Our customers build small assembly and handling machines and want a ready-made axis to which they fit their own motor. We need a belt-driven linear slide module, sold with a bare input shaft and no motor, brake, sensors or wiring.

1. Carry 20 kg, centred on the table, with the rail horizontal. Stroke between the end stops: at least 190 mm.
2. Deliver 300 N of thrust, taken at the table's top face, at speeds up to 1 m/s.
3. The motor stands beside the rail, its axis across the travel. Its coupling has a 14 mm bore and a 5 mm DIN 6885 key, and delivers up to 7.5 N m. Motor brackets need a 42 mm pilot bore, four M5 on 44 x 34 mm (44 along the travel) and four M6 on a 53 mm circle, at 0, ±53 and 180° from the line toward the rail.
4. Customers' tooling bolts to the table with M6 screws on 120 x 100, 94 x 59 and 36 x 95 mm, the first figure along the travel.
5. The module is held from below or from the side by the M5 hammer nuts that customers stock for slot 6 profile (10 x 5.8 mm).
6. Largest size, shaft included: 580 long, 140 wide, 80 mm high. Mass below 5 kg, so that one fitter can place it.
7. Dry indoor use with light dust. The guides must stay clean and oiled between services.
8. With the rail still bolted down, a fitter must be able to retension the belt and take out the drive pulley with its bearings, using hand tools.
9. Customers fit limit switches. The module must still end its travel softly at creep speed.
10. We expect 800 a year. Other strokes will follow and should change as few parts as possible.
11. The maker is a machining shop. It can take on two large dedicated dies or moulds at most; small tools for soft parts are allowed.

The designer's answer:

**What the loads ask for**

The payload weighs about 200 N, or 33 N on each of six rollers. The thrust acts at the table, and the belt pulls lower down. With the table at 70 mm and the belt's pitch line at 52.6, the couple is 300 N × 17.4 mm = 5.2 N m. Over 80 mm between the end rollers that adds about 33 N each, so the worst roller sees 66 N along its axis, plus whatever preload the fitter sets. These are light loads. Height, belt routing and service will shape the module more than strength does.

With about 1.1 kg of carriage, 300 N accelerates the payload at 14 m/s². It reaches 1 m/s in 36 mm, so that speed is usable within the stroke. A tall payload must start more gently, because its height adds to the couple.

**Fitting guides and belt under 80 mm**

I start with the pulley, because it sets the height. A 5 mm round-tooth belt on 24 teeth feeds 120 mm a turn at a pitch radius of 19.1 mm. The thrust needs 300 × 0.0191 = 5.7 N m, which leaves 1.8 N m of the motor's 7.5 for drag. With 32 teeth the thrust alone would take 7.6 N m. With 20 teeth the groove roots lie on 26.3 mm, so the 29 mm bearing shoulder could not be turned as a full ring from toothed bar. I take 24 at both ends, and both runs stay parallel to the travel. At 1 m/s the shaft turns at 500 rpm.

The belt loop is then 40.5 mm high. A size 15 ball rail and block on top would add about 24 mm and a table 12, leaving 3.5 mm for floor, roof and clearances. So the guides go beside the upper run: two hardened 8 mm shafts, 50 mm apart, with grooved rollers outside them. The belt runs between the shafts, and the table stands at 70 mm.

The rail is one 6063 extrusion, 60 x 55 mm, with the return run inside it. Its seats are extruded open at 8.2 mm. The shafts are laid in sideways and rolls close the jaws to a mouth of about 7.6 mm, which an 8 mm shaft cannot leave. No screws are needed along the length, and a new stroke changes only the saw length of rail and shafts and the belt. The slots for the hammer nuts come from the same die. The second die makes the carriage. Every other metal part that we make is cut from bar or sheet.

**Carriage and rollers**

The rollers are bought, 8 x 24 x 11 mm and rated at 3.67 kN. Each touches its shaft at two points, 30 degrees above and below the middle, so the two rows hold the carriage up, down and sideways. With 66 N along the worst roller's axis, the sloping contact also pushes 66 / tan 30° = 114 N across it. Three sit on fixed studs. Three sit on eccentric studs with 0.75 mm of throw, turned from above with a 3 mm key until the play is gone. An oiled felt in each end cap is pressed 1.5 mm onto the shaft.

**Closing and tightening the belt**

An endless belt with a sliding idler is the usual choice, but an endless belt cannot be threaded through a closed profile. I use an open belt of 28 mm width, 206 teeth in the loop, and fix both ends under the carriage. The idler axle then stays fixed, and tension is set at the carriage, where a key reaches the screws.

Each clamp can move 2.5 mm toward the carriage, so the two take up one whole 5 mm pitch. I set the belt to 350 N. At 300 N of belt force the slack side keeps at least 350 − 300 = 50 N and the tight side stays below 650 N. That pull is 10.4 mm below the tension screws and would tip the clamp with 6.8 N m, so a hardened 6 mm pin slides in the carriage and takes the moment.

The belt's end lies in a grooved plate, with six teeth held under a steel pressure plate. Two M8 set screws press on that plate. Its legs land on metal, so the belt is squeezed by 0.1 mm at its edges and, with the plate's bending, about 0.2 mm in the middle. At 4 N m and a low friction factor of 0.114, each screw pushes 4 / (0.114 × 0.008) = 4.4 kN. The clamp's two walls are only 2.05 mm thick, because they must pass between the rail's jaws. They carry 8,800 / (2 × 2.05 × 18) = 119 MPa of plain tension. With bending I estimate about 370 MPa in the upper corners, still to be tested, so the clamp is 7075-T6, cut with its grain up the walls.

**A drive end that comes apart from the side**

The 42 mm pilot bore asked for is also the outside of a 6905 bearing. I run the bore straight through the housing and make shaft, pulley and both bearings one unit, held between two circlips. The pulley is 37 mm over its teeth and passes through. A flanged one of 43 mm would not, so only the idler has flanges, and they leave the belt 1 mm on each side. The drive face is 32 mm wide, which covers that drift.

The key carries 7.5 / 0.007 = 1,070 N. On 20 x 1.7 mm of aluminium that is 32 MPa. A circlip stops the shaft from being pulled out. An inward push is held only by friction under two set screws on the key, so the coupling must not be driven on with a hammer. I have yet to work out what push they hold.

Each housing is milled from 6061 bar and takes four M5 screws and two dowels, one of them in a slot that forgives 0.5 mm of pitch error. The belt pulls the housings onto the rail, so these screws don't carry its tension. The upper two lie behind the pulley, because the bore crosses the side walls from z = 12.5 to 54.5. They go in first.

The idler runs on two 6901 bearings on a fixed 12 mm axle. In its pocket it rests 1.1 mm off its axis, and the axle's tapered tip lifts it into place.

**Putting it together**

Shafts go into the rail and the jaws are closed. The carriage runs on with its rollers and is adjusted, then the caps go on. The housings follow, then the drive unit and the idler. The clamps slide in on their pins, the belt is threaded, gripped and tightened, and the covers close the ends. There are no cables. Switches fit the side slots, and the carriage has M3 holes for a flag.

For service, the tension screws are backed off about 8 mm each, because the far bearing has to pass through the belt's loop: lifting the belt from the pulley onto a 42 mm ring takes π × 4.5 = 14 mm of slack. Then the motor bracket and near circlip come off, and the drive unit slides out. Changing the bearings themselves is bench work.

**Check against the request**

1. Stroke: met, 219 mm between bumper contacts. Payload: to be tested; 114 N across the worst roller is far below its 3.67 kN, but leaves out preload, so a torque for setting the eccentrics has to be worked out, and the supplier has yet to confirm what it takes along its axis.
2. Thrust: 5.7 of 7.5 N m, to be tested. Near the drive end the slack side has only 50 N in hand for carriage drag. The spare 1.8 N m could meet 94 N of drag, so drag must be measured and the 350 N raised if it passes 50 N. Speed: 500 rpm, running to be tested.
3. Motor shaft and bracket patterns: met, for a bracket spigot up to 2.6 mm long; behind that lies the circlip. Whether the buyer's brackets keep to that is an open question.
4. Table patterns: met, twelve M6.
5. Hammer nuts: met, 5.8 mm enters the 6.2 mm mouth of the side and base slots and 10 mm turns in their 11 mm, with notches in the housings to let the nuts in.
6. Size: met, 523 x 126.5 x 70 mm. Mass: estimated at 4.3 kg, to be weighed.
7. Wiping: four felts, life to be tested.
8. Retensioning: a hexagon key reaches the screws at the carriage, but a way to read the 350 N is still to be found. Taking out the drive unit: to be tested, since the slack belt must be held open round the far bearing.
9. Soft stop: to be tested at creep speed, on 8 mm rubber bumpers. After 3.8 mm of squeeze the grip plate's tail enters the belt window, which clears it by 0.5 mm a side. A loaded carriage at 1 m/s carries about 10.6 J, which the bumpers are not meant to stop.
10. Other strokes: met; rail, shafts and belt change. 800 a year: not shown until the machining hours are added up.
11. Tooling: dies met, two for extrusion; the bumper mould and felt die are small. The rail's jaws also need a set of closing rolls, which the maker must still be asked to take on.

Two weak spots fall to the fitter and stay open until the buyer agrees. The M8 grip screws must get 4 N m and never the usual torque of an M8. The tension screws are set to a belt force and not run home, so they need fresh thread locker each time. The gauge of the rolled-in shafts, which I want within 0.05 mm, must be proved on the first rails.

design.py (build123d, millimetres) builds the pieces and their assembly, and ends with product, the parts list, where each made piece names the folder of its shop programs. Its other words: bodies: what moves as one, the first standing still; joins: how the copies of a body hold; joints: a tree, each at 0 in the pose drawn; stops: copies that meet at the end of a range; couples: gears, screws, belts and cables; order: each copy with the way it comes from, and how far; show: about six seconds of the product at work; in_place: wound, tied or threaded where it sits; carries: the load of its use; yearly: how many are made in a year; spec: the ratings, loads, sizes and flows of such a product; tools: tool points with their payload. Part 1 of 2:

FILE: design.py
"""Belt-driven linear slide module, 60 mm class, with an outside roller carriage and a bare input shaft."""
import math

from build123d import *


# ---- Threads and holes
PITCH = {3: 0.5, 4: 0.7, 5: 0.8, 6: 1.0, 8: 1.25}  # ISO 261, coarse
CLEARANCE = {3: 3.4, 4: 4.5, 5: 5.5, 6: 6.6}  # ISO 273, medium
CAP_HEAD = {4: (7, 3), 5: (8.5, 4), 6: (10, 5)}  # ISO 4762: head, key
BUTTON_HEAD = {5: (9.5, 2.75, 3)}  # ISO 7380: head, height, key
SUNK_HEAD = 6.72  # ISO 10642 M3
DRILL_POINT = 140
DRILL_PAST = 3  # pitches of drilled hole under a thread
LEAD_IN = 0.4
REAM_STOCK, REAM_PAST = 0.2, 0.7  # the drill is so much thinner and deeper than the reamer
PIN_GRIP = 0.02  # holes that hold an m6 pin take an undersize reamer

# ---- Profile: x = 0 at the drive end, z = 0 underneath
RAIL_L, RAIL_W, RAIL_H = 388, 60, 55
RAIL_WALL = 2.5
SHOULDER_Z = 32.5
LEDGE_Y, LEDGE_Z = 26.5, 35.5
NECK_Y, NECK_Z, JAW_Y, LIP_Y = 24.5, 39.5, 26.3, 21
CHANNEL_Y, CHANNEL_Z = 19, 41  # the upper belt run's channel
SLOT_OPEN, SLOT_W, SLOT_LIP, SLOT_DEEP = 6.2, 11, 1.8, 6.5  # slot 6 of the 20 profile series, for M5 hammer nuts 10 x 5.8 with a 5.8 neck
SIDE_SLOT_Z = 16
BASE_SLOT_Y = 22.5
PORT_D, PORT_SLIT, PORT_BOSS = 4.2, 2, 4.2  # M5 screw ports
PORT_Y, PORT_ZS, PORT_THREAD = 11, (6, 35.5), 15
DOWEL_D, DOWEL_L, DOWEL_Y, DOWEL_Z = 5, 12, 25.5, 27  # ISO 2338
DOWEL_IN_RAIL = 7
DOWEL_FLOAT = 0.5  # each way: a housing takes one dowel in a hole and the other in a slot
GUIDE_D, GUIDE_Y, GUIDE_Z = 8, 25, 47.5
GUIDE_L, GUIDE_CHAMFER = RAIL_L - 1, 0.8
OPEN_SEAT, JAW_BEAD_R, JAW_BEAD_AT = GUIDE_D + 0.2, 0.55, 4.7  # the jaws before they are rolled shut

# ---- Belt: round teeth, HTD 5M
BELT_PITCH, BELT_W = 5, 28  # slit from the roll
BELT_BACK, BELT_LAND = 1.17, 0.57  # outside and inside the pitch line
TOOTH = (1.45, 2.06, 1.55)  # radius, height, half width at the land
GROOVE = (1.6, 2.2, 1.8)  # the same in pulleys and grip plates
CORD_LINES, CORD_LINE_W, CORD_LINE_DEEP = 15, 0.4, 0.15
PULLEY_TEETH = 24  # both pulleys, so that the belt runs level with the travel
FEED = PULLEY_TEETH * BELT_PITCH  # mm a turn
PULLEY_R = FEED / math.tau
PULLEY_D = 2 * (PULLEY_R - BELT_LAND)

# ---- Housings: x = 0 on the face that meets the profile, the body toward -x
HOUSING_W, HOUSING_EDGE, HOUSING_BREAK = 61, 2, 0.4
DRIVE_L, DRIVE_H, DRIVE_AXIS = 71, 69.5, 35.5
IDLER_L, IDLER_H, IDLER_AXIS = 64, 66, 31.5
AXIS_Z = 33.5
BAND_W, BAND_DEEP = 30, 0.4
HOUSING_WALL, SCREW_WALL = 9, 4  # against the profile, and under the sunk screw heads
POCKET_W, POCKET_H, POCKET_R, POCKET_LEAD = 34.2, 51, 6.5, 1  # centred on the pulley, so that all four corners clear the idler's flanges
WINDOW_W, WINDOW_ZS, WINDOW_R = 33, ((11.5, 20.5), (43.5, 56)), 2.5  # the upper one also clears a grip plate's tail
HEAD_ROOM_D = 9
SIDE_ENTRY_L, BASE_ENTRY_L, ENTRY_R = 10, 19, 2  # notches that let slot nuts in
BASE_ENTRY_R = 3
MOTOR_GRID = (44, 34)  # M5
MOTOR_PCD, MOTOR_ANGLES = 53, (0, 53, 180, -53)  # M6
SIDE_THREAD = 8
COVER_W, COVER_T, COVER_RIM, COVER_FOOT, COVER_R, COVER_PLAY = 56, 2.5, 2.5, 0.5, 3, 0.3
COVER_SCREW_Y, COVER_SCREW_IN, COVER_THREAD = 22, 6.5, 7  # as far from the top edge as from the bottom: a cover fits either way up
PLATE_W, PLATE_H, PLATE_T, PLATE_R = 47, 52, 3, 1.5  # side cover
PLATE_SCREW_X, EAR_X, EAR_TIP, EAR_ROOT = 24, 29.5, 4, 10.5
BUMPER_D, BUMPER_H, BUMPER_Y, BUMPER_Z = 10.5, 8, 17, 61
BUMPER_R, STEM_D, STEM_L = 3.5, 6.2, 8
BARB_D, BARB_AT, BARB_GROOVE_D, BARB_GROOVE_W = 7.2, 4, 7.4, 3  # the stem's barb snaps into a groove

# ---- Input shaft and pulleys: along their own z, which is the product's -y
DRIVE_BEARING = (25, 42, 9)  # 6905
IDLER_BEARING = (12, 24, 6)  # 6901
HUB_END, DRIVE_FACE, HUB_SHOULDER = 26, 32, 29
SEAT_GRIP = 0.015  # under the bearing rings that turn: the drive pulley's journals and the idler's seats, both IT6
SLIP = 0.02
BORE_CLIP_T, BORE_GROOVE_D, BORE_GROOVE_W = 1.75, 44.5, 1.85  # DIN 472 42
SHAFT_CLIP_T, SHAFT_GROOVE_D, SHAFT_GROOVE_W = 1, 13.4, 1.1  # DIN 471 14
SHAFT_D, SHAFT_TIP, SHAFT_TAIL, SHAFT_CHAMFER = 14, 68, 29.5, 0.5
KEY_W, KEY_L, KEY_SEAT, KEY_WAY = 5, 25, 3, 2.3  # DIN 6885 A
KEY_SEATS = (0, 52)  # under the pulley, and for the customer's coupling
KEY_ANGLE = 33
SET_SCREW_AT, SET_SCREW_L = 6, 6
IDLER_FACE, IDLER_BORE = 30, 21
FLANGE_D, FLANGE_SEAT, FLANGE_T, FLANGE_PLAY = 43, 28, 1, 0.3  # laid in its pocket, the idler rests on them 1.1 off its axis
BEAD_IN, BEAD_OUT, BEAD_H = 26, 29.2, 0.4  # the rim staked over each flange
IDLER_END = IDLER_FACE / 2 + FLANGE_T
AXLE_L, AXLE_HEAD, AXLE_SHOULDER = HOUSING_W - 0.2, 15, IDLER_END + 0.1  # its head and a bush like it locate the inner rings
COLLAR_D, COLLAR_T, COLLAR_SEAT_D = 17.5, 2, 18  # head and bush stop on collars, which the side covers keep in
COLLAR_SEAT_DEEP = COLLAR_T + (HOUSING_W - AXLE_L) / 2
AXLE_TIP, AXLE_TAPER = 8, 4  # the taper lifts the idler onto its axis
BUSH_L, BUSH_EDGE = AXLE_L / 2 - AXLE_SHOULDER, 0.3

# ---- Carriage: x = 0 at its middle, heights from the underside of the profile
CARRIAGE_X = 208
TABLE_L, TABLE_W, TABLE_Z, TABLE_EDGE = 135, 117, 70, 0.8
LAND_Y, DECK_Z = 25.5, 68
RIB_W, RIB_H, RIB_PITCH = 3.5, 0.5, 10.5
BRIDGE_Y, BRIDGE_Z = 27.5, 56.5
TUNNEL_Y, TUNNEL_Z = 17.5, 58.2  # over the pressure plates
WING_Z = 54.5
SKIRT_T, SKIRT_Z = 4.5, 38
FLUTE_ZS, FLUTE_W, FLUTE_DEEP = [41.5 + 3.5 * k for k in range(4)], 0.8, 0.3
BAY_X, BAY_R = 55, 2.2  # where the belt clamps sit; between them they take up one pitch of the belt
STEP_X, STEP_DEEP = 53, 0.5
TABLE_GRIDS, TABLE_THREAD = ((120, 100), (94, 59), (36, 95)), 9  # M6
FLAG_X, FLAG_ZS = 57.5, (44, 51.5)  # M3
ROLLER = (8, 24, 11)  # LFR50/8-8
ARCH_R, ARCH_ANGLE = 4.6, 30  # its groove is a gothic arch, which touches the shaft at two points
ROLLER_XS, ROLLER_Y = (-40, 0, 40), 40
ROLLER_Z = GUIDE_Z - ROLLER[2] / 2
SPACER_D, SPACER_BORE, SPACER_T = 12.5, 8.1, WING_Z - ROLLER_Z - ROLLER[2]
STUD_HEAD, STUD_HEAD_T, STUD_L = 12, 3, 26
PILOT_L, PILOT_DEEP = 3, 4
RELIEF_D, RELIEF_W, TIP_CHAMFER = 4.7, 2, 0.7
THROW, THROW_L = 0.75, 12
ECCENTRIC_L = 27.5  # through the nut's nylon ring, and under the table's face
SOCKET_AF, SOCKET_DEEP, SOCKET_DRILL = 3, 3, 4
RECESS_D, RECESS_Z = 15.5, 59.5
WASHER = (6.4, 12, 1.6)  # ISO 7089 M6
CAP_T, CAP_TONGUE, CAP_Y, CAP_Z, CAP_PLAY, CAP_EDGE = 6, 4, 28.5, 69.7, 0.2, 0.5
CAP_SCREW_Y, END_SCREW_Z, CAP_THREAD = 41.5, 63, 10
CAP_BORE_D, CAP_BORE_DEEP = 7.5, 4
SCOOP_R, SCOOP_DEEP = 8, 2
FELT_D, FELT_L, FELT_SQUEEZE = 6, 10, 1.5  # the felt wraps the shaft past both tracks of the rollers
FELT_X, FELT_Y = (CAP_T - CAP_TONGUE) / 2, GUIDE_Y + GUIDE_D / 2 - FELT_SQUEEZE

# ---- Belt clamp: x = 0 on its back
CLAMP_X = 57.5
CLAMP_W, CLAMP_L, CLAMP_EAR, CLAMP_Z, CLAMP_R = 49, 18, 13, 69, 1
CLAMP_CORNER, NOSE_EDGE = 1, 0.5  # chamfers; those on the back clear the corners of the bay
NOTCH_R, NOTCH_ANGLE = 5.5, 45  # the nose goes round the screw heads and slopes down under them to the stirrup's walls
BACK_Z, GRIP_Z = AXIS_Z + PULLEY_R + BELT_BACK, AXIS_Z + PULLEY_R - BELT_LAND  # the belt's back and land in the clamps
GRIP_TEETH, GRIP_W, GRIP_T, GRIP_END, GRIP_LAND = 7, 32, 5, 22.5, 0.7
GRIP_START = GRIP_END - GRIP_TEETH * BELT_PITCH
HEEL_H, HEEL_PLAY = 2.5, 0.4  # two heels straddle the stirrup
# The pressure plate's legs straddle the belt and land on the grip plate's ledges, so metal limits the squeeze
PRESSER_L, PRESSER_T, LEG_H, LEG_GAP, BELT_SQUEEZE = 32, 4, 4, BELT_W + 0.6, 0.1
PRESSER_Z = BACK_Z - BELT_SQUEEZE
LEDGE_DEEP = GRIP_Z - (PRESSER_Z - LEG_H)
LIP_L, LIP_T, LIP_R = 1.5, 2, 1  # the plate's lip, rounded where the belt leaves it
LIP_X = CLAMP_X + CLAMP_L + LIP_L
DIMPLE_D, DIMPLE_DEEP = 8.5, 1  # the grip screws' tips stand in them and keep the plate in the eye
STIRRUP_W, STIRRUP_Z, STIRRUP_R = 36.5, 42, 4.2  # as long as the clamp, so that the grip screws pull on its middle
EYE_W, EYE_ZS = GRIP_W + 0.4, (GRIP_Z - GRIP_T, BACK_Z + PRESSER_T + 0.3)  # too low for the teeth to lift out
EYE_R, EYE_CHAMFER, EYE_LEAD = 1.6, 1, 0.3  # its lower corners, the grip plate's edges that clear them, and its mouth
ROOF_R, ROOF_CHAMFER = 3, 2  # its upper corners, by which the stirrup hangs, and the pressure plate's edges that clear them
GRIP_SCREW_X, GRIP_SCREW_Y, GRIP_SCREW_L = CLAMP_L / 2, 8.5, 10  # M8
TENSION_Y, TENSION_THREAD = 20, 19
# The belt pulls 10 below the tension screws; a pin that slides in the carriage keeps each clamp from tipping
PIN_D, PIN_L, PIN_LEAD = 6, 30, 1.2  # ISO 8734
PIN_Z, PIN_IN_CLAMP, PIN_PLAY = END_SCREW_Z, 12, 0.05
PIN_SEAT, PIN_BORE = PIN_IN_CLAMP + 1, PIN_L - PIN_IN_CLAMP + 1  # depths in the clamp and in the carriage

# ---- The belt's pitch line: from under the carriage's middle, round the drive pulley and the idler, and back
DRIVE_X, IDLER_X = -DRIVE_AXIS, RAIL_L + IDLER_AXIS
RUNS = [CARRIAGE_X - DRIVE_X, FEED / 2, IDLER_X - DRIVE_X, FEED / 2, IDLER_X - CARRIAGE_X]
BELT_TEETH = round(sum(RUNS) / BELT_PITCH)
BELT_L = BELT_TEETH * BELT_PITCH
MARKS = [sum(RUNS[:k]) for k in range(1, 5)]  # onto and off the drive pulley, onto and off the idler

REACH = CLAMP_X + CLAMP_EAR + 6  # to the heads of the M6 tension screws
TRAVEL = (BUMPER_H + REACH - CARRIAGE_X, RAIL_L - BUMPER_H - REACH - CARRIAGE_X)
BOTH = (-1, 1)
UP = (Align.CENTER, Align.CENTER, Align.MIN)


# ================================================================ outlines and holes
def outline(corners):
    """A face through corners (u, v) or (u, v, radius)."""
    if sum(a[0] * b[1] - b[0] * a[1] for a, b in zip(corners, corners[1:] + corners[:1])) < 0:
        corners = corners[::-1]
    with BuildSketch() as face:
        Polygon(*[c[:2] for c in corners], align=None)
        for radius in sorted({c[2] for c in corners if len(c) > 2}):
            spots = [c[:2] for c in corners if c[2:] == (radius,)]
            fillet([v for v in face.vertices() if any(math.dist((v.X, v.Y), s) < 1e-4 for s in spots)], radius)
    return face.sketch


def mirrored(half):
    return half + [(-u, *rest) for u, *rest in half[::-1]]


def oblong(u0, u1, v0, v1, *radius):
    return [(u0, v0, *radius), (u1, v0, *radius), (u1, v1, *radius), (u0, v1, *radius)]


def turned(corners):
    """A solid about z through corners (radius, z)."""
    with BuildPart() as solid:
        with BuildSketch(Plane.XZ):
            add(outline(corners))
        revolve(axis=Axis.Z)
    return solid.part


def facing(point, normal):
    """A place on a face, its z pointing out of the metal."""
    return Plane(origin=point, z_dir=normal).location


def point_length(d):
    return d / 2 / math.tan(math.radians(DRILL_POINT / 2))


def blind_hole(d, depth, drill, drilled):
    """A hole from z = 0 down: lead-in, finished diameter, and the drill's hole under it."""
    step = [(d / 2, -depth), (drill / 2, -depth)] if drill < d else []
    return turned([(0, 0), (d / 2 + LEAD_IN, 0), (d / 2, -LEAD_IN), *step, (drill / 2, -drilled), (0, -drilled - point_length(drill))])


def tapped_hole(d, depth):
    return blind_hole(d, depth, d - PITCH[d], depth + DRILL_PAST * PITCH[d])


def open_hole(d, depth, lead=LEAD_IN):
    return turned([(0, 0), (d / 2 + lead, 0), (d / 2, -lead), (d / 2, -depth), (0, -depth)])


def tooth_points(form):
    """Land, flank, crest, flank and land of one round tooth or groove, as (along, deep)."""
    radius, height, half = form
    centre = height - radius
    lean = math.acos(radius / math.hypot(half, centre)) - math.atan2(centre, half)
    u, deep = radius * math.cos(lean), centre + radius * math.sin(lean)
    return [(-half, 0), (-u, deep), (0, height), (u, deep), (half, 0)]


def groove_face():
    """One belt groove, open toward +x from x = 0."""
    a, b, c, d, e = [(-deep, u) for u, deep in tooth_points(GROOVE)]
    with BuildSketch() as face:
        with BuildLine():
            Polyline(b, a, (1, a[1]), (1, e[1]), e, d)
            ThreePointArc(d, c, b)
        make_face()
    return face.sketch


# ================================================================ rail
def nut_slot():
    """A T-slot that goes in along +v from v = 0."""
    return mirrored([(SLOT_OPEN / 2, 0, 0.4), (SLOT_OPEN / 2, SLOT_LIP, 0.4), (SLOT_W / 2, SLOT_LIP, 0.4), (SLOT_W / 2, SLOT_DEEP, 0.4)])


def profile_section():
    half, inner, haunch, ceiling = RAIL_W / 2, RAIL_W / 2 - SLOT_DEEP - RAIL_WALL, PORT_ZS[0] + PORT_BOSS, CHANNEL_Z - RAIL_WALL
    outside = [(BASE_SLOT_Y - u, v, r) for u, v, r in nut_slot()] + [(half, 0, 0.5)] + [(half - v, SIDE_SLOT_Z - u, r) for u, v, r in nut_slot()]
    outside += [(half, SHOULDER_Z, 0.5), (LEDGE_Y, SHOULDER_Z, 0.5), (LEDGE_Y, LEDGE_Z, 0.5), (NECK_Y, LEDGE_Z, 0.5), (NECK_Y, NECK_Z, 1)]
    outside += [(JAW_Y, NECK_Z + JAW_Y - NECK_Y, 1), (JAW_Y, RAIL_H, 1.5), (LIP_Y, RAIL_H, 1), (CHANNEL_Y, RAIL_H - LIP_Y + CHANNEL_Y, 4), (CHANNEL_Y, CHANNEL_Z, 1)]
    boss_z = PORT_ZS[1] - PORT_BOSS
    hollow = [(PORT_Y - PORT_BOSS, RAIL_WALL, 1), (PORT_Y - PORT_BOSS, haunch, 2.5), (inner, haunch, 1), (inner, ceiling, 1)]
    hollow += [(PORT_Y + PORT_BOSS, ceiling, 1), (PORT_Y + PORT_BOSS, boss_z, 2.5), (PORT_Y - PORT_BOSS, boss_z, 2.5), (PORT_Y - PORT_BOSS, ceiling, 1)]
    with BuildSketch() as section:
        add(outline(mirrored(outside)))
        add(outline(mirrored(hollow)), mode=Mode.SUBTRACT)  # the belt returns through it
        for side in BOTH:
            with Locations((side * GUIDE_Y, GUIDE_Z)):
                Circle(GUIDE_D / 2, mode=Mode.SUBTRACT)
            for z, way in zip(PORT_ZS, (90, -90)):
                with Locations(Location((side * PORT_Y, z), way)):
                    Circle(PORT_D / 2, mode=Mode.SUBTRACT)
                    Rectangle(PORT_BOSS + 1, PORT_SLIT, align=(Align.MIN, Align.CENTER), mode=Mode.SUBTRACT)
    return section.sketch


def open_section():
    """The section as extruded: the seats are open wider than the shafts, and a bead on each jaw is the metal that the rolls close over them."""
    with BuildSketch() as section:
        add(profile_section())
        with Locations(*[Location((side * GUIDE_Y, GUIDE_Z), 90 - 90 * side) for side in BOTH]):
            with Locations(*[(JAW_Y - GUIDE_Y, jaw * JAW_BEAD_AT) for jaw in BOTH]):
                Circle(JAW_BEAD_R)
            with Locations((OPEN_SEAT - GUIDE_D / 2, 0)):
                SlotOverall(2 * OPEN_SEAT, OPEN_SEAT, mode=Mode.SUBTRACT)
    return section.sketch


PORTS = [(side * PORT_Y, z) for z in PORT_ZS for side in BOTH]
RAIL_ENDS = ((0, -1), (RAIL_L, 1))


def rail(section):
    with BuildPart() as profile:
        with BuildSketch(Plane.YZ):
            add(section)
        extrude(amount=RAIL_L)
        with Locations(*[facing((x, y, z), (out, 0, 0)) for x, out in RAIL_ENDS for y, z in PORTS]):
            add(open_hole(5, PORT_THREAD), mode=Mode.SUBTRACT)
        with Locations(*[facing((x, side * DOWEL_Y, DOWEL_Z), (out, 0, 0)) for x, out in RAIL_ENDS for side in BOTH]):
            add(blind_hole(DOWEL_D, DOWEL_IN_RAIL + 1, DOWEL_D, DOWEL_IN_RAIL + 1), mode=Mode.SUBTRACT)
    return profile.part


def make_profile():
    return rail(profile_section())


def make_guide_shaft():
    with BuildPart() as shaft:
        Cylinder(GUIDE_D / 2, GUIDE_L)
        chamfer(shaft.edges().filter_by(GeomType.CIRCLE), GUIDE_CHAMFER)
    return shaft.part


# ================================================================ housings
def housing_outline(height):
    half = HOUSING_W / 2
    return mirrored([(half, 0), (half, height, HOUSING_EDGE)])


def cover_screws(height):
    return [(side * COVER_SCREW_Y, z) for z in (COVER_FOOT + COVER_SCREW_IN, height - COVER_RIM - COVER_SCREW_IN) for side in BOTH]


def cover_recess(height):
    half = COVER_W / 2 + COVER_PLAY
    return oblong(-half, half, -2 * COVER_R, height - COVER_RIM + COVER_PLAY, COVER_R)


POCKET = oblong(-POCKET_W / 2, POCKET_W / 2, AXIS_Z - POCKET_H / 2, AXIS_Z + POCKET_H / 2, POCKET_R)
WINDOWS = [oblong(-WINDOW_W / 2, WINDOW_W / 2, *zs, WINDOW_R) for zs in WINDOW_ZS]
NUT_ENTRIES = [  # outline in x and z, depth from the side
    (oblong(-SIDE_ENTRY_L, 2 * ENTRY_R, SIDE_SLOT_Z - SLOT_W / 2, SIDE_SLOT_Z + SLOT_W / 2, ENTRY_R), (HOUSING_W - RAIL_W) / 2 + SLOT_DEEP),
    (oblong(-BASE_ENTRY_L, 2 * BASE_ENTRY_R, -2 * BASE_ENTRY_R, SLOT_DEEP, BASE_ENTRY_R), (HOUSING_W + SLOT_W) / 2 - BASE_SLOT_Y),
]
MOTOR_HOLES = {
    5: [(-DRIVE_AXIS + i * MOTOR_GRID[0] / 2, AXIS_Z + k * MOTOR_GRID[1] / 2) for i in BOTH for k in BOTH],
    6: [(-DRIVE_AXIS + MOTOR_PCD / 2 * math.cos(a), AXIS_Z + MOTOR_PCD / 2 * math.sin(a)) for a in map(math.radians, MOTOR_ANGLES)],
}
PLATE_HOLES = {5: [(-IDLER_AXIS + i * PLATE_SCREW_X, AXIS_Z) for i in BOTH]}
DOWEL_IN_HOUSING, STEM_HOLE = DOWEL_L - DOWEL_IN_RAIL + 0.5, STEM_L + 0.5


def dowel_slot():
    with BuildSketch() as slot:
        with Locations((DOWEL_Y, DOWEL_Z)):
            SlotCenterToCenter(2 * DOWEL_FLOAT, DOWEL_D + SLIP)
    return slot.sketch


def housing(length, height, axis, bore, side_holes):
    """What both housings share."""
    with BuildPart() as block:
        with BuildSketch(Plane.YZ):
            add(outline(housing_outline(height)))
        extrude(amount=-length)
        chamfer(block.edges().filter_by(Plane.YZ) + block.edges().filter_by(Axis.X).group_by(Axis.Z)[0], HOUSING_BREAK)
        with BuildSketch(Plane.YZ):
            add(outline(mirrored([(BAND_W / 2, height - BAND_DEEP), (BAND_W / 2 + BAND_DEEP, height)])))
        extrude(amount=-length, mode=Mode.SUBTRACT)
        for corners, depth in ((cover_recess(height), COVER_T), (POCKET, length - HOUSING_WALL), *((w, length) for w in WINDOWS)):
            with BuildSketch(Plane.YZ.offset(-length)):
                add(outline(corners))
            extrude(amount=depth, mode=Mode.SUBTRACT)
        with BuildSketch(Plane.YZ):
            add(dowel_slot())
        extrude(amount=-DOWEL_IN_HOUSING, mode=Mode.SUBTRACT)
        for x, mouth, lead in ((COVER_T - length, (0, AXIS_Z), POCKET_LEAD), (0, (DOWEL_Y, DOWEL_Z), LEAD_IN)):
            face = min(block.faces().filter_by(Plane.YZ), key=lambda f: abs(f.center().X - x))
            chamfer(face.inner_wires().sort_by_distance((x, *mouth))[0].edges(), lead)
        with Locations(facing((0, -DOWEL_Y, DOWEL_Z), (1, 0, 0))):
            add(blind_hole(DOWEL_D + SLIP, DOWEL_IN_HOUSING, DOWEL_D - REAM_STOCK, DOWEL_IN_HOUSING + REAM_PAST), mode=Mode.SUBTRACT)
        with Locations(*[facing((-length, y, z), (-1, 0, 0)) for y, z in PORTS]):
            CounterBoreHole(CLEARANCE[5] / 2, HEAD_ROOM_D / 2, length - SCREW_WALL, length)
        with Locations(*[facing((COVER_T - length, y, z), (-1, 0, 0)) for y, z in cover_screws(height)]):
            add(tapped_hole(3, COVER_THREAD), mode=Mode.SUBTRACT)
        for side in BOTH:  # the far side repeats the near one
            y = side * HOUSING_W / 2
            with Locations(facing((0, side * BUMPER_Y, BUMPER_Z), (1, 0, 0))):
                add(blind_hole(STEM_D, STEM_HOLE, STEM_D, STEM_HOLE), mode=Mode.SUBTRACT)
                with Locations((0, 0, -BARB_AT - BARB_GROOVE_W)):
                    Cylinder(BARB_GROOVE_D / 2, BARB_GROOVE_W, align=UP, mode=Mode.SUBTRACT)
            for corners, depth in NUT_ENTRIES:
                with BuildSketch(Plane.XZ.offset(-y)):
                    add(outline(corners))
                extrude(amount=side * depth, mode=Mode.SUBTRACT)
            with Locations(facing((-axis, y, AXIS_Z), (0, side, 0))):
                add(open_hole(bore, HOUSING_W / 2), mode=Mode.SUBTRACT)
            for d, spots in side_holes.items():
                with Locations(*[facing((x, y, z), (0, side, 0)) for x, z in spots]):
                    add(tapped_hole(d, SIDE_THREAD), mode=Mode.SUBTRACT)
    return block.part


def make_drive_housing():
    with BuildPart() as block:
        add(housing(DRIVE_L, DRIVE_H, DRIVE_AXIS, DRIVE_BEARING[1], MOTOR_HOLES))
        with Locations(*[facing((-DRIVE_AXIS, side * HUB_END, AXIS_Z), (0, side, 0)) for side in BOTH]):
            Cylinder(BORE_GROOVE_D / 2, BORE_GROOVE_W, align=UP, mode=Mode.SUBTRACT)
    return block.part


def make_idler_housing():
    with BuildPart() as block:
        add(housing(IDLER_L, IDLER_H, IDLER_AXIS, AXLE_HEAD, PLATE_HOLES))
        with Locations(*[facing((-IDLER_AXIS, side * (HOUSING_W / 2 - COLLAR_SEAT_DEEP), AXIS_Z), (0, side, 0)) for side in BOTH]):
            Cylinder(COLLAR_SEAT_D / 2, COLLAR_SEAT_DEEP, align=UP, mode=Mode.SUBTRACT)
            add(open_hole(AXLE_HEAD, COLLAR_T), mode=Mode.SUBTRACT)
    return block.part


def cover_outline(height):
    return oblong(-COVER_W / 2, COVER_W / 2, COVER_FOOT, height - COVER_RIM, COVER_R)


def end_cover(height):
    with BuildPart() as cover:
        with BuildSketch():
            add(outline(cover_outline(height)))
        extrude(amount=COVER_T)
        with Locations(*[(u, v, COVER_T) for u, v in cover_screws(height)]):
            CounterSinkHole(CLEARANCE[3] / 2, SUNK_HEAD / 2, counter_sink_angle=90)
    return cover.part


def make_drive_end_cover():
    return end_cover(DRIVE_H)


def make_idler_end_cover():
    return end_cover(IDLER_H)


PLATE = mirrored([(u, v, PLATE_R) for u, v in (
    (PLATE_W / 2, -PLATE_H / 2), (PLATE_W / 2, -EAR_ROOT), (EAR_X, -EAR_TIP), (EAR_X, EAR_TIP), (PLATE_W / 2, EAR_ROOT), (PLATE_W / 2, PLATE_H / 2))])


def make_side_cover():
    with BuildPart() as cover:
        with BuildSketch():
            add(outline(PLATE))
            with GridLocations(2 * PLATE_SCREW_X, 0, 2, 1):
                Circle(CLEARANCE[5] / 2, mode=Mode.SUBTRACT)
        extrude(amount=PLATE_T)
    return cover.part


def make_bumper():
    with BuildPart() as bumper:
        with BuildSketch(Plane.XZ):
            add(outline([(0, -STEM_L), (STEM_D / 2 - LEAD_IN, -STEM_L), (BARB_D / 2, -BARB_AT - 0.8), (BARB_D / 2, -BARB_AT), (STEM_D / 2, -BARB_AT),
                         (STEM_D / 2, 0), (BUMPER_D / 2, 0), (BUMPER_D / 2 - 0.2, BUMPER_H, BUMPER_R), (0, BUMPER_H)]))
        revolve(axis=Axis.Z)
    return bumper.part


# ================================================================ pulleys and shafts
def pulley_section():
    """Pulley bar HTD 5M, as sold with its teeth hobbed; a groove lies on +x."""
    with BuildSketch() as section:
        Circle(PULLEY_D / 2)
        with PolarLocations(PULLEY_D / 2, PULLEY_TEETH):
            add(groove_face(), mode=Mode.SUBTRACT)
        fillet([v for v in section.vertices() if math.hypot(v.X, v.Y) > PULLEY_D / 2 - 0.01], 0.4)
    return section.sketch


def make_drive_pulley():
    with BuildPart() as pulley:
        Cylinder((DRIVE_BEARING[0] + SEAT_GRIP) / 2, 2 * HUB_END)
        chamfer(pulley.edges().filter_by(GeomType.CIRCLE), LEAD_IN)
        Cylinder(HUB_SHOULDER / 2, 2 * (HUB_END - DRIVE_BEARING[2]))
        extrude(pulley_section(), amount=DRIVE_FACE / 2, both=True)
        with Locations(*[facing((0, 0, end * HUB_END), (0, 0, end)) for end in BOTH]):
            add(open_hole(SHAFT_D, HUB_END), mode=Mode.SUBTRACT)
        Box(SHAFT_D / 2 + KEY_WAY, KEY_W, 2 * HUB_END, align=(Align.MIN, Align.CENTER, Align.CENTER), mode=Mode.SUBTRACT)
        with Locations(*[facing((0, 0, end * SET_SCREW_AT), (1, 0, 0)) for end in BOTH]):
            with Locations((0, 0, SHAFT_D / 2 + KEY_WAY)):
                Cylinder(5 / 2, PULLEY_R, align=UP, mode=Mode.SUBTRACT)
    return pulley.part


def make_input_shaft():
    with BuildPart() as shaft:
        with Locations((0, 0, -SHAFT_TAIL)):
            Cylinder((SHAFT_D - SLIP) / 2, SHAFT_TAIL + SHAFT_TIP, align=UP)
        chamfer(shaft.edges().filter_by(GeomType.CIRCLE), SHAFT_CHAMFER)
        with BuildSketch(Plane.XY.offset(-HUB_END)):
            Circle(SHAFT_D)
            Circle(SHAFT_GROOVE_D / 2, mode=Mode.SUBTRACT)
        extrude(amount=-SHAFT_GROOVE_W, mode=Mode.SUBTRACT)
        with BuildSketch(Plane.YZ.offset(SHAFT_D / 2)):
            with Locations(*[(0, z) for z in KEY_SEATS]):
                SlotOverall(KEY_L, KEY_W, rotation=90)
        extrude(amount=-KEY_SEAT, mode=Mode.SUBTRACT)
    return shaft.part


def idler_body(rim_d, rim_h):
    """The idler with a rim of that size on each end: upright as turned, spread once staked."""
    with BuildPart() as pulley:
        extrude(pulley_section(), amount=IDLER_FACE / 2, both=True)
        Cylinder((FLANGE_SEAT - FLANGE_PLAY) / 2, 2 * IDLER_END)
        Hole(IDLER_BORE / 2)
        with Locations(*[facing((0, 0, end * IDLER_END), (0, 0, end)) for end in BOTH]):
            add(open_hole(IDLER_BEARING[1] - SEAT_GRIP, IDLER_BEARING[2]), mode=Mode.SUBTRACT)
            add(ring(BEAD_IN, rim_d, rim_h))
    return pulley.part


def make_idler_pulley():
    return idler_body(BEAD_OUT, BEAD_H)


def ring(bore, outside, thick):
    with BuildPart() as part:
        with BuildSketch():
            Circle(outside / 2)
            Circle(bore / 2, mode=Mode.SUBTRACT)
        extrude(amount=thick)
    return part.part


def make_idler_flange():
    return ring(FLANGE_SEAT, FLANGE_D, FLANGE_T)


def axle_head():
    """The outside of the axle's head and of the bush, from the shoulder at z = 0."""
    head, under = (AXLE_HEAD - SLIP) / 2, BUSH_L - COLLAR_T
    return turned([(0, 0), (head - BUSH_EDGE, 0), (head, BUSH_EDGE), (head, under), (COLLAR_D / 2, under), (COLLAR_D / 2, BUSH_L - BUSH_EDGE),
                   (COLLAR_D / 2 - BUSH_EDGE, BUSH_L), (0, BUSH_L)])


def make_idler_axle():
    tip, shank = -AXLE_L / 2, (IDLER_BEARING[0] - SLIP) / 2
    with BuildPart() as axle:
        add(turned([(0, tip), (AXLE_TIP / 2, tip), (shank, tip + AXLE_TAPER), (shank, AXLE_SHOULDER), (0, AXLE_SHOULDER)]))
        with Locations((0, 0, AXLE_SHOULDER)):
            add(axle_head())
    return axle.part


def make_axle_bush():
    with BuildPart() as bush:
        add(axle_head())
        with Locations(facing((0, 0, 0), (0, 0, -1)), facing((0, 0, BUSH_L), (0, 0, 1))):
            add(open_hole(IDLER_BEARING[0], BUSH_L, BUSH_EDGE), mode=Mode.SUBTRACT)
    return bush.part


# ================================================================ carriage
def flutes(face):
    """The four fine grooves, upward on a face at u = face."""
    return [p for z in FLUTE_ZS for p in ((face, z - FLUTE_W / 2), (face - FLUTE_DEEP, z), (face, z + FLUTE_W / 2))]


def carriage_section(stock=0):
    """stock: what the extrusion carries on the table lands and the roller seats."""
    half, skirt = TABLE_W / 2, TABLE_W / 2 - SKIRT_T
    side = [(TUNNEL_Y + BRIDGE_Z - TUNNEL_Z, TUNNEL_Z, 0.5), (TUNNEL_Y, BRIDGE_Z, 0.5)]
    side += [(BRIDGE_Y, BRIDGE_Z, 0.5), (BRIDGE_Y, WING_Z - stock), (skirt, WING_Z - stock), (skirt, SKIRT_Z, 0.5), (half, SKIRT_Z, 0.5), *flutes(half)]
    side += [(half, TABLE_Z - TABLE_EDGE), (half - TABLE_EDGE - stock, TABLE_Z + stock), (LAND_Y, TABLE_Z + stock), (LAND_Y, DECK_Z)]
    with BuildSketch() as section:
        add(outline(mirrored(side)))
        with Locations(*[(k * RIB_PITCH, DECK_Z) for k in (-1, 0, 1)]):
            Trapezoid(RIB_W, RIB_H, 60, align=(Align.CENTER, Align.MIN))
    return section.sketch


TABLE_HOLES = [(i * l / 2, k * w / 2) for l, w in TABLE_GRIDS for i, k in ((-1, -1), (1, -1), (1, 1), (-1, 1))]
CORNERS = [(end, side) for end in BOTH for side in BOTH]
SKIRT_X = TABLE_L / 2 - CAP_TONGUE - CAP_PLAY


def make_carriage():
    with BuildPart() as carriage:
        with BuildSketch(Plane.YZ):
            add(carriage_section())
        extrude(amount=TABLE_L / 2, both=True)
        with BuildSketch(Plane.XY.offset(WING_Z)):  # bays for the belt clamps
            with PolarLocations(BAY_X, 2):
                RectangleRounded(TABLE_L, 2 * LAND_Y, BAY_R, align=(Align.MIN, Align.CENTER))
        extrude(amount=TABLE_Z, mode=Mode.SUBTRACT)
        with BuildSketch(Plane.XY.offset(DECK_Z - STEP_DEEP)):  # a step ends the ribs
            with PolarLocations(STEP_X, 2):
                RectangleRounded(TABLE_L, 2 * LAND_Y, BAY_R, align=(Align.MIN, Align.CENTER))
        extrude(amount=TABLE_Z, mode=Mode.SUBTRACT)
        with BuildSketch(Plane.XY.offset(WING_Z)):  # the skirts stop short of the caps
            with PolarLocations(SKIRT_X, 2):
                Rectangle(TABLE_L, 2 * TABLE_W, align=(Align.MIN, Align.CENTER))
        extrude(amount=-WING_Z, mode=Mode.SUBTRACT)
        with Locations(*[(x, y, TABLE_Z) for x, y in TABLE_HOLES]):
            add(tapped_hole(6, TABLE_THREAD), mode=Mode.SUBTRACT)
        for y, above, below in ((-ROLLER_Y, (6, TABLE_Z - WING_Z), (ROLLER[0], PILOT_DEEP)), (ROLLER_Y, (RECESS_D, TABLE_Z - RECESS_Z), (6, RECESS_Z - WING_Z))):
            with Locations(*[(x, y, TABLE_Z) for x in ROLLER_XS]):  # fixed studs near, eccentric studs far
                add(open_hole(*above), mode=Mode.SUBTRACT)
            with Locations(*[facing((x, y, WING_Z), (0, 0, -1)) for x in ROLLER_XS]):
                add(open_hole(*below), mode=Mode.SUBTRACT)
        for y, d, depth in ((TENSION_Y, 6, TENSION_THREAD), (CAP_SCREW_Y, 4, CAP_THREAD)):
            x = BAY_X if y < LAND_Y else TABLE_L / 2
            with Locations(*[facing((end * x, side * y, END_SCREW_Z), (end, 0, 0)) for end, side in CORNERS]):
                add(tapped_hole(d, depth), mode=Mode.SUBTRACT)
        with Locations(*[facing((end * BAY_X, 0, PIN_Z), (end, 0, 0)) for end in BOTH]):
            add(blind_hole(PIN_D + PIN_PLAY, PIN_BORE, PIN_D + PIN_PLAY, PIN_BORE), mode=Mode.SUBTRACT)
        with Locations(*[facing((end * FLAG_X, side * TABLE_W / 2, z), (0, side, 0)) for end, side in CORNERS for z in FLAG_ZS]):
            add(open_hole(3, SKIRT_T), mode=Mode.SUBTRACT)  # for a sensor flag
    return carriage.part


def cap_section():
    step = WING_Z - CAP_PLAY
    return outline([(-CAP_TONGUE, SKIRT_Z), (CAP_T, SKIRT_Z), *flutes(CAP_T), (CAP_T, CAP_Z - CAP_EDGE), (CAP_T - CAP_EDGE, CAP_Z), (0, CAP_Z), (0, step), (-CAP_TONGUE, step)])


def make_end_cap_left():
    with BuildPart() as cap:
        with BuildSketch(Plane.XZ.offset(-CAP_Y)):
            add(cap_section())
        extrude(amount=CAP_Y - TABLE_W / 2)
        with BuildSketch(Plane.YZ):
            with Locations((CAP_Y + SCOOP_DEEP - SCOOP_R, GUIDE_Z)):  # clears the guide shaft
                Circle(SCOOP_R)
            with Locations((CAP_Y, CAP_Z), (TABLE_W / 2, CAP_Z)):  # the top edges are chamfered like the table's
                RegularPolygon(TABLE_EDGE, 4)
        extrude(amount=CAP_T, both=True, mode=Mode.SUBTRACT)
        with Locations(facing((CAP_T, CAP_SCREW_Y, END_SCREW_Z), (1, 0, 0))):
            CounterBoreHole(CLEARANCE[4] / 2, CAP_BORE_D / 2, CAP_BORE_DEEP, CAP_T)
        with Locations(facing((FELT_X, FELT_Y, GUIDE_Z), (0, 1, 0))):
            Cylinder(FELT_D / 2, FELT_L, align=UP, mode=Mode.SUBTRACT)
    return cap.part


def make_end_cap_right():
    with BuildPart() as cap:
        add(make_end_cap_left())
        mirror(about=Plane.XZ, mode=Mode.REPLACE)
    return cap.part


def make_felt_wiper():
    with BuildPart() as felt:
        Cylinder(FELT_D / 2, FELT_L, align=UP)
    return felt.part


JOURNAL_D = ROLLER[0] - SLIP
JOURNAL_L = WING_Z - ROLLER_Z + PILOT_L


def make_fixed_stud():
    with BuildPart() as stud:
        with BuildSketch():
            RegularPolygon(STUD_HEAD / 2, 6, major_radius=False)
        extrude(amount=-STUD_HEAD_T)
        with BuildSketch(Plane.XZ):
            add(outline([(0, 0), (JOURNAL_D / 2, 0), (JOURNAL_D / 2, JOURNAL_L - LEAD_IN), (JOURNAL_D / 2 - LEAD_IN, JOURNAL_L), (RELIEF_D / 2, JOURNAL_L),
                         (RELIEF_D / 2, JOURNAL_L + RELIEF_W), (3, JOURNAL_L + RELIEF_W), (3, STUD_L - TIP_CHAMFER), (3 - TIP_CHAMFER, STUD_L), (0, STUD_L)]))
        revolve(axis=Axis.Z)
    return stud.part


def make_eccentric_stud():
    with BuildPart() as stud:
        with Locations((0, 0, THROW_L)):
            Cylinder((6 - SLIP) / 2, ECCENTRIC_L - THROW_L, align=UP)
        chamfer(stud.edges().sort_by(Axis.Z)[-1], TIP_CHAMFER)
        with Locations((THROW, 0, 0)):
            add(turned([(0, -STUD_HEAD_T), (STUD_HEAD / 2, -STUD_HEAD_T), (STUD_HEAD / 2, 0), (JOURNAL_D / 2, 0), (JOURNAL_D / 2, THROW_L - LEAD_IN),
                        (JOURNAL_D / 2 - LEAD_IN / 2, THROW_L), (0, THROW_L)]))
        with BuildSketch(Plane.XY.offset(ECCENTRIC_L)):  # ISO 2936 key, 3 across flats
            RegularPolygon(SOCKET_AF / 2 + SLIP, 6, major_radius=False)
        extrude(amount=-SOCKET_DEEP, mode=Mode.SUBTRACT)
        floor = ECCENTRIC_L - SOCKET_DRILL
        add(turned([(0, ECCENTRIC_L), (SOCKET_AF / 2, ECCENTRIC_L), (SOCKET_AF / 2, floor), (0, floor - point_length(SOCKET_AF))]), mode=Mode.SUBTRACT)
    return stud.part


def make_roller_spacer():
    return ring(SPACER_BORE, SPACER_D, SPACER_T)


CLAMP = mirrored([(STIRRUP_W / 2, STIRRUP_Z, CLAMP_R), (STIRRUP_W / 2, BRIDGE_Z, STIRRUP_R), (CLAMP_W / 2, BRIDGE_Z, CLAMP_R), (CLAMP_W / 2, CLAMP_Z, CLAMP_R)])
NOSE_Y, KNEE_Z = TENSION_Y - NOTCH_R, END_SCREW_Z - NOTCH_R * math.tan(math.radians(NOTCH_ANGLE / 2))
NOSE = mirrored([(STIRRUP_W / 2, STIRRUP_Z, CLAMP_R), (STIRRUP_W / 2, KNEE_Z - (STIRRUP_W / 2 - NOSE_Y) / math.tan(math.radians(NOTCH_ANGLE))),
                 (NOSE_Y, KNEE_Z, NOTCH_R), (NOSE_Y, CLAMP_Z)])
EYE = [(-EYE_W / 2, EYE_ZS[0], EYE_R), (EYE_W / 2, EYE_ZS[0], EYE_R), (EYE_W / 2, EYE_ZS[1], ROOF_R), (-EYE_W / 2, EYE_ZS[1], ROOF_R)]


def make_belt_clamp():
    with BuildPart() as clamp:
        with BuildSketch(Plane.YZ):
            add(outline(CLAMP))
            add(outline(EYE), mode=Mode.SUBTRACT)
        extrude(amount=CLAMP_EAR)
        with BuildSketch(Plane.YZ):  # the nose between the screw heads, with the stirrup under it
            add(outline(NOSE))
            add(outline(EYE), mode=Mode.SUBTRACT)
        extrude(amount=CLAMP_L)
        chamfer(clamp.faces().sort_by(Axis.X)[-1].outer_wire().edges(), NOSE_EDGE)
        chamfer(clamp.faces().sort_by(Axis.X)[-1].inner_wires()[0].edges(), EYE_LEAD)
        with BuildSketch():
            with GridLocations(0, CLAMP_W, 1, 2):
                RegularPolygon(CLAMP_CORNER, 4)
        extrude(amount=CLAMP_Z, mode=Mode.SUBTRACT)
        with Locations(*[facing((CLAMP_EAR, side * TENSION_Y, END_SCREW_Z), (1, 0, 0)) for side in BOTH]):
            Hole(CLEARANCE[6] / 2)
        with Locations(*[(GRIP_SCREW_X, side * GRIP_SCREW_Y, CLAMP_Z) for side in BOTH]):
            add(open_hole(8, CLAMP_Z - EYE_ZS[1]), mode=Mode.SUBTRACT)
        with Locations(facing((0, 0, PIN_Z), (-1, 0, 0))):
            add(blind_hole(PIN_D - PIN_GRIP, PIN_SEAT, PIN_D - REAM_STOCK, PIN_SEAT + REAM_PAST), mode=Mode.SUBTRACT)
    return clamp.part


GRIP_XS = (GRIP_START - GRIP_LAND, GRIP_END + GRIP_LAND)
GRIP_GROOVES = [GRIP_START + (k + 0.5) * BELT_PITCH for k in range(GRIP_TEETH)]


def make_grip_plate():
    half = GRIP_W / 2
    with BuildPart() as plate:
        with BuildSketch(Plane.YZ.offset(GRIP_XS[0])):
            add(outline(mirrored([(half - EYE_CHAMFER - HEEL_H, -GRIP_T - HEEL_H), (half, EYE_CHAMFER - GRIP_T), (half, -LEDGE_DEEP), (BELT_W / 2, -LEDGE_DEEP), (BELT_W / 2, 0)])))
        extrude(amount=GRIP_XS[1] - GRIP_XS[0])
        with BuildSketch(Plane.XZ):
            add(outline(oblong(0, CLAMP_L + HEEL_PLAY, -GRIP_T - HEEL_H, -GRIP_T)))
            with Locations(*[Location((x, 0), 90) for x in GRIP_GROOVES]):
                add(groove_face())
        extrude(amount=half, both=True, mode=Mode.SUBTRACT)
    return plate.part


DIMPLES = [(GRIP_SCREW_X - CLAMP_L - LIP_L, side * GRIP_SCREW_Y) for side in BOTH]
PRESSER_CORNERS = ((-PRESSER_L, EYE_CHAMFER), (0, (GRIP_W - BELT_W) / 2))  # x and chamfer: a lead-in behind, a lip as wide as the belt in front


def make_pressure_plate():
    """x = 0 at the lip, z = 0 on the belt."""
    half = GRIP_W / 2
    with BuildPart() as plate:
        with BuildSketch(Plane.YZ.offset(-PRESSER_L)):
            add(outline(mirrored([(LEG_GAP / 2, 0), (LEG_GAP / 2, -LEG_H), (half, -LEG_H), (half, PRESSER_T - ROOF_CHAMFER), (half - ROOF_CHAMFER, PRESSER_T)])))
        extrude(amount=PRESSER_L - LIP_L)
        with BuildSketch(Plane.XZ):
            add(outline([(-LIP_L, 0), (0, 0, LIP_R), (0, LIP_T), (-LIP_L, LIP_T)]))
        extrude(amount=half, both=True)
        with BuildSketch():
            for x, size in PRESSER_CORNERS:
                with Locations((x, -half), (x, half)):
                    RegularPolygon(size, 4)
        extrude(amount=PRESSER_T + LEG_H, both=True, mode=Mode.SUBTRACT)
        with Locations(*[(x, y, PRESSER_T - DIMPLE_DEEP) for x, y in DIMPLES]):
            Cylinder(DIMPLE_D / 2, DIMPLE_DEEP, align=UP, mode=Mode.SUBTRACT)
    return plate.part


# ================================================================ bought parts
def belt_point(s, out):
    """x and z of the point s along the pitch line and out toward the belt's back."""
    x, start, on, off = (DRIVE_X, 0.5 * math.pi, *MARKS[:2]) if s <= MARKS[2] else (IDLER_X, 1.5 * math.pi, *MARKS[2:])
    wrapped, radius = min(max(s, on), off), PULLEY_R + out
    a = start + (wrapped - on) / PULLEY_R
    return x + radius * math.cos(a) - (s - wrapped) * math.sin(a), AXIS_Z + radius * math.sin(a) + (s - wrapped) * math.cos(a)


def belt_loop(out):
    """The smooth loop that lies out from the pitch line."""
    drive_on, drive_off, idler_on, idler_off = [belt_point(s, out) for s in MARKS]
    with BuildLine() as loop:
        Line(idler_off, drive_on)
        ThreePointArc(drive_on, belt_point(sum(MARKS[:2]) / 2, out), drive_off)
        Line(drive_off, idler_on)
        ThreePointArc(idler_on, belt_point(sum(MARKS[2:]) / 2, out), idler_off)
    return loop.wire()


def belt_teeth():
    teeth = [[belt_point((k + 0.5) * BELT_PITCH + u, -BELT_LAND - deep) for u, deep in tooth_points(TOOTH)] for k in range(BELT_TEETH)]
    return Wire([edge for k, (a, b, c, d, e) in enumerate(teeth)
                 for edge in (Edge.make_line(teeth[k - 1][-1], a), Edge.make_line(a, b), Edge.make_three_point_arc(b, c, d), Edge.make_line(d, e))])


def make_belt():
    # An open length, trimmed so that its ends stop a tooth apart under the carriage; they are drawn joined
    with BuildPart() as belt:
        extrude(Plane.XZ.offset(-BELT_W / 2) * Face(belt_loop(BELT_BACK), [belt_teeth()]), amount=BELT_W, dir=(0, -1, 0), clean=False)
        cord_line = Face(belt_loop(BELT_BACK + 1), [belt_loop(BELT_BACK - CORD_LINE_DEEP)])
        planes = [Plane.XZ.offset(BELT_W * (k / (CORD_LINES + 1) - 0.5) - CORD_LINE_W / 2) for k in range(1, CORD_LINES + 1)]
        extrude([plane * cord_line for plane in planes], amount=CORD_LINE_W, dir=(0, -1, 0), clean=False, mode=Mode.SUBTRACT)
    return belt.part


def inner_ring(bore, outside, width):
    return turned(oblong(bore / 2, bore / 2 + 0.15 * (outside - bore), 0, width, 0.3))


def outer_ring(bore, outside, width):
    """The outer ring with its two shields, which lie 0.4 under the faces."""
    lip, race = bore / 2 + 0.15 * (outside - bore) + 0.1, outside / 2 - 0.15 * (outside - bore)
    return turned([(lip, 0.4), (race, 0.4), (race, 0), (outside / 2, 0, 0.3), (outside / 2, width, 0.3), (race, width), (race, width - 0.4), (lip, width - 0.4)])


def make_drive_bearing_inner():
    return inner_ring(*DRIVE_BEARING)


def make_drive_bearing_outer():
    return outer_ring(*DRIVE_BEARING)


def make_idler_bearing_inner():
    return inner_ring(*IDLER_BEARING)


def make_idler_bearing_outer():
    return outer_ring(*IDLER_BEARING)


def make_roller_inner():
    return inner_ring(*ROLLER)

def make_roller_outer():
    shift, angle = ARCH_R - GUIDE_D / 2, math.radians(ARCH_ANGLE)
    with BuildPart() as roller:
        add(outer_ring(*ROLLER))
        with BuildSketch(Plane.XZ):
            for flank, mode in zip(BOTH, (Mode.ADD, Mode.INTERSECT)):
                with Locations((ROLLER_Y - GUIDE_Y + shift * math.cos(angle), ROLLER[2] / 2 + flank * shift * math.sin(angle))):
                    Circle(ARCH_R, mode=mode)
        revolve(axis=Axis.Z, mode=Mode.SUBTRACT)
    return roller.part


def screw(d, length, head, key):
    """head: its outline from the shank outward and up; z = 0 where it bears."""
    top = head[-1][1]
    with BuildPart() as part:
        add(turned([(0, -length), (0.4 * d, -length), (d / 2, 0.1 * d - length), *head, (0, top)]))
        with BuildSketch(Plane.XY.offset(top)):
            RegularPolygon(key / 2, 6, major_radius=False)
        extrude(amount=-0.6 * key, mode=Mode.SUBTRACT)
    return part.part


def cap_screw(d, length):
    head, key = CAP_HEAD[d]
    return screw(d, length, [(d / 2, 0), (head / 2, 0), (head / 2, d, 0.1 * d)], key)


def button_screw(d, length):
    head, height, key = BUTTON_HEAD[d]
    return screw(d, length, [(d / 2, 0), (head / 2, 0), (head / 2, 0.15 * height), (0.33 * head, height, 0.3 * d)], key)


def make_housing_screw():
    return cap_screw(5, 16)


def make_tension_screw():
    return cap_screw(6, 30)


def make_cap_screw():
    return cap_screw(4, 10)


def make_grip_screw():
    return screw(8, GRIP_SCREW_L, [(8 / 2, 0)], 4)


def make_side_cover_screw():
    return button_screw(5, 10)


def make_end_cover_screw():
    return screw(3, 8, [(3 / 2, (3 - SUNK_HEAD) / 2), (SUNK_HEAD / 2, 0)], 2)


def make_set_screw():
    return screw(5, SET_SCREW_L, [(5 / 2, 0)], 2.5)


def make_lock_nut():
    with BuildPart() as nut:  # ISO 7040 M6
        with BuildSketch():
            RegularPolygon(5, 6, major_radius=False)
        extrude(amount=7)
        add(turned([(3, 0), (4.9, 0), (5.8, 0.6), (5.8, 4.6), (4.7, 5.2), (4.7, 7, 0.8), (3, 7)]), mode=Mode.INTERSECT)
    return nut.part


def make_washer():
    return ring(*WASHER)


def make_dowel():
    with BuildPart() as dowel:
        Cylinder(DOWEL_D / 2, DOWEL_L, align=UP)
        chamfer(dowel.edges().filter_by(GeomType.CIRCLE), LEAD_IN)
    return dowel.part


def make_clamp_pin():
    tip = PIN_D / 2 - PIN_LEAD * math.tan(math.radians(15))
    return turned([(0, 0), (tip, 0), (PIN_D / 2, PIN_LEAD), (PIN_D / 2, PIN_L, 0.5), (0, PIN_L)])


def make_key():
    with BuildPart() as key:
        with BuildSketch():
            SlotOverall(KEY_L, KEY_W)
        extrude(amount=KEY_W)
        chamfer(key.edges().filter_by(Plane.XY), 0.3)
    return key.part


def make_bore_circlip():
    outer, lug, back, hole, gap = BORE_GROOVE_D / 2, 5.9, 4.1, 2.5, 7.1  # DIN 472 42 x 1.75
    reach, across = outer - lug + hole, gap / 2 + hole
    turn = math.asin(across / reach)
    with BuildPart() as clip:
        with BuildSketch() as flat:
            Circle(outer + back)
            with Locations((0, -0.2 * back)):
                Circle(outer - 0.8 * back, mode=Mode.SUBTRACT)
            with Locations(Rot(0, 0, math.degrees(turn)) * Pos(-gap / 4, -outer)):
                Rectangle(2 * hole + gap / 2, 2 * lug)
            mirror(about=Plane.YZ)
            Circle(outer, mode=Mode.INTERSECT)
            Rectangle(gap, 2 * outer, align=(Align.CENTER, Align.MAX), mode=Mode.SUBTRACT)
            fillet(flat.vertices(), 0.2 * back)
            with Locations(*[(side * across, -reach * math.cos(turn)) for side in BOTH]):
                Circle(hole / 2, mode=Mode.SUBTRACT)
        extrude(amount=BORE_CLIP_T)
    return clip.part


def make_shaft_circlip():
    inner, lug, back, hole, wide, gap = SHAFT_GROOVE_D / 2, 3.5, 2.1, 1.7, 3.4, 3.3  # DIN 471 14 x 1
    across = (gap + wide) / 2
    with BuildPart() as clip:
        with BuildSketch() as flat:
            with Locations((0, 0.2 * back)):
                Circle(inner + 0.8 * back)
            with Locations(*[(side * across, -0.6 * inner) for side in BOTH]):
                Rectangle(wide, inner + lug, align=(Align.CENTER, Align.MAX))
            Circle(inner + lug, mode=Mode.INTERSECT)
            Circle(inner, mode=Mode.SUBTRACT)
            Rectangle(gap, inner + 2 * lug, align=(Align.CENTER, Align.MAX), mode=Mode.SUBTRACT)
            fillet(flat.vertices(), 0.15 * back)
            with Locations(*[(side * across, -math.sqrt((inner + lug - hole) ** 2 - across**2)) for side in BOTH]):
                Circle(hole / 2, mode=Mode.SUBTRACT)
        extrude(amount=SHAFT_CLIP_T)
    return clip.part


# ================================================================ assembly
def groove_angle(start, mark, near=0):
    """The angle above +x, next to near, at which a tooth of the belt lies on a pulley."""
    step = 360 / PULLEY_TEETH
    first = start + (0.5 - mark / BELT_PITCH) * step
    return first + step * round((near - first) / step)


KEY_TURN, IDLER_TURN = groove_angle(90, MARKS[0], KEY_ANGLE), groove_angle(270, MARKS[2])

if __name__ == "__main__":
    profile, guide_shaft, dowel = make_profile(), make_guide_shaft(), make_dowel()
    drive_housing, idler_housing, housing_screw, bumper = make_drive_housing(), make_idler_housing(), make_housing_screw(), make_bumper()
    drive_end_cover, idler_end_cover, end_cover_screw = make_drive_end_cover(), make_idler_end_cover(), make_end_cover_screw()
    side_cover, side_cover_screw = make_side_cover(), make_side_cover_screw()
    drive_pulley, input_shaft, key, set_screw = make_drive_pulley(), make_input_shaft(), make_key(), make_set_screw()
    drive_bearing_inner, drive_bearing_outer = make_drive_bearing_inner(), make_drive_bearing_outer()
    bore_circlip, shaft_circlip = make_bore_circlip(), make_shaft_circlip()
    idler_pulley, idler_flange, idler_axle, axle_bush = make_idler_pulley(), make_idler_flange(), make_idler_axle(), make_axle_bush()
    idler_bearing_inner, idler_bearing_outer = make_idler_bearing_inner(), make_idler_bearing_outer()
    carriage, roller_inner, roller_outer, roller_spacer = make_carriage(), make_roller_inner(), make_roller_outer(), make_roller_spacer()
    fixed_stud, eccentric_stud, washer, lock_nut = make_fixed_stud(), make_eccentric_stud(), make_washer(), make_lock_nut()
    end_cap_left, end_cap_right, felt_wiper, cap_screw_m4 = make_end_cap_left(), make_end_cap_right(), make_felt_wiper(), make_cap_screw()
    belt, belt_clamp, grip_plate, grip_screw, tension_screw = make_belt(), make_belt_clamp(), make_grip_plate(), make_grip_screw(), make_tension_screw()
    pressure_plate, clamp_pin = make_pressure_plate(), make_clamp_pin()

    drive_end, idler_end = Location((0, 0, 0)), Location((RAIL_L, 0, 0), (0, 0, 180))
    rail_ends = (drive_end, idler_end)
    lids = [end * Plane((COVER_T - length, 0, 0), (0, -1, 0), (-1, 0, 0)).location for end, length in zip(rail_ends, (DRIVE_L, IDLER_L))]
    drive_axis, idler_axis = (Location((x, 0, AXIS_Z), (90, 0, 0)) for x in (DRIVE_X, IDLER_X))
    keyed = drive_axis * Rot(0, 0, KEY_TURN)
    meshed = idler_axis * Rot(0, 0, IDLER_TURN)
    sides = (Rot(0, 0, 0), Rot(180, 0, 0))  # near, far
    table = Location((CARRIAGE_X, 0, 0))
    table_ends = (table * Rot(0, 0, 180), table)
    fixed = [table * Pos(x, -ROLLER_Y, 0) for x in ROLLER_XS]
    adjusted = [table * Pos(x, ROLLER_Y, 0) for x in ROLLER_XS]
    rollers = [at * Pos(0, 0, ROLLER_Z) for at in fixed] + [at * Pos(THROW, 0, ROLLER_Z) for at in adjusted]

    assembly = Compound(children=[
        Location((0, 0, 0)) * profile,  # Profile-1
        *[facing((RAIL_L / 2, side * GUIDE_Y, GUIDE_Z), (1, 0, 0)) * guide_shaft for side in BOTH],  # Guide shaft
        *[end * facing((DOWEL_IN_RAIL, side * DOWEL_Y, DOWEL_Z), (-1, 0, 0)) * dowel for end in rail_ends for side in BOTH],  # Dowel
        drive_end * drive_housing,  # Drive housing-1
        idler_end * idler_housing,  # Idler housing-1
        *[end * facing((-SCREW_WALL, y, z), (-1, 0, 0)) * housing_screw for end in rail_ends for y, z in PORTS],  # Housing screw
        *[end * facing((0, side * BUMPER_Y, BUMPER_Z), (1, 0, 0)) * bumper for end in rail_ends for side in BOTH],  # Bumper
        lids[0] * drive_end_cover,  # Drive end cover-1
        lids[1] * idler_end_cover,  # Idler end cover-1
        *[lid * Pos(u, v, COVER_T) * end_cover_screw for lid, height in zip(lids, (DRIVE_H, IDLER_H)) for u, v in cover_screws(height)],  # End cover screw
        keyed * drive_pulley,  # Drive pulley-1
        keyed * input_shaft,  # Input shaft-1
        keyed * Location((SHAFT_D / 2 - KEY_SEAT, 0, 0), (0, 90, 0)) * key,  # Key-1
        *[keyed * facing((SHAFT_D / 2 - KEY_SEAT + KEY_W + SET_SCREW_L, 0, end * SET_SCREW_AT), (1, 0, 0)) * set_screw for end in BOTH],  # Set screw
        keyed * sides[1] * Pos(0, 0, HUB_END) * shaft_circlip,  # Shaft circlip-1
        *[drive_axis * side * Pos(0, 0, HUB_END - DRIVE_BEARING[2]) * drive_bearing_inner for side in sides],  # Drive bearing inner
        *[drive_axis * side * Pos(0, 0, HUB_END - DRIVE_BEARING[2]) * drive_bearing_outer for side in sides],  # Drive bearing outer
        *[drive_axis * side * Location((0, 0, HUB_END + 0.05), (0, 0, 90)) * bore_circlip for side in sides],  # Bore circlip
        meshed * idler_pulley,  # Idler pulley-1
        *[idler_axis * side * Pos(0, 0, IDLER_FACE / 2) * idler_flange for side in sides],  # Idler flange
        *[idler_axis * side * Pos(0, 0, IDLER_END - IDLER_BEARING[2]) * idler_bearing_inner for side in sides],  # Idler bearing inner
        *[idler_axis * side * Pos(0, 0, IDLER_END - IDLER_BEARING[2]) * idler_bearing_outer for side in sides],  # Idler bearing outer
        idler_axis * idler_axle,  # Idler axle-1
        idler_axis * sides[1] * Pos(0, 0, AXLE_SHOULDER) * axle_bush,  # Axle bush-1
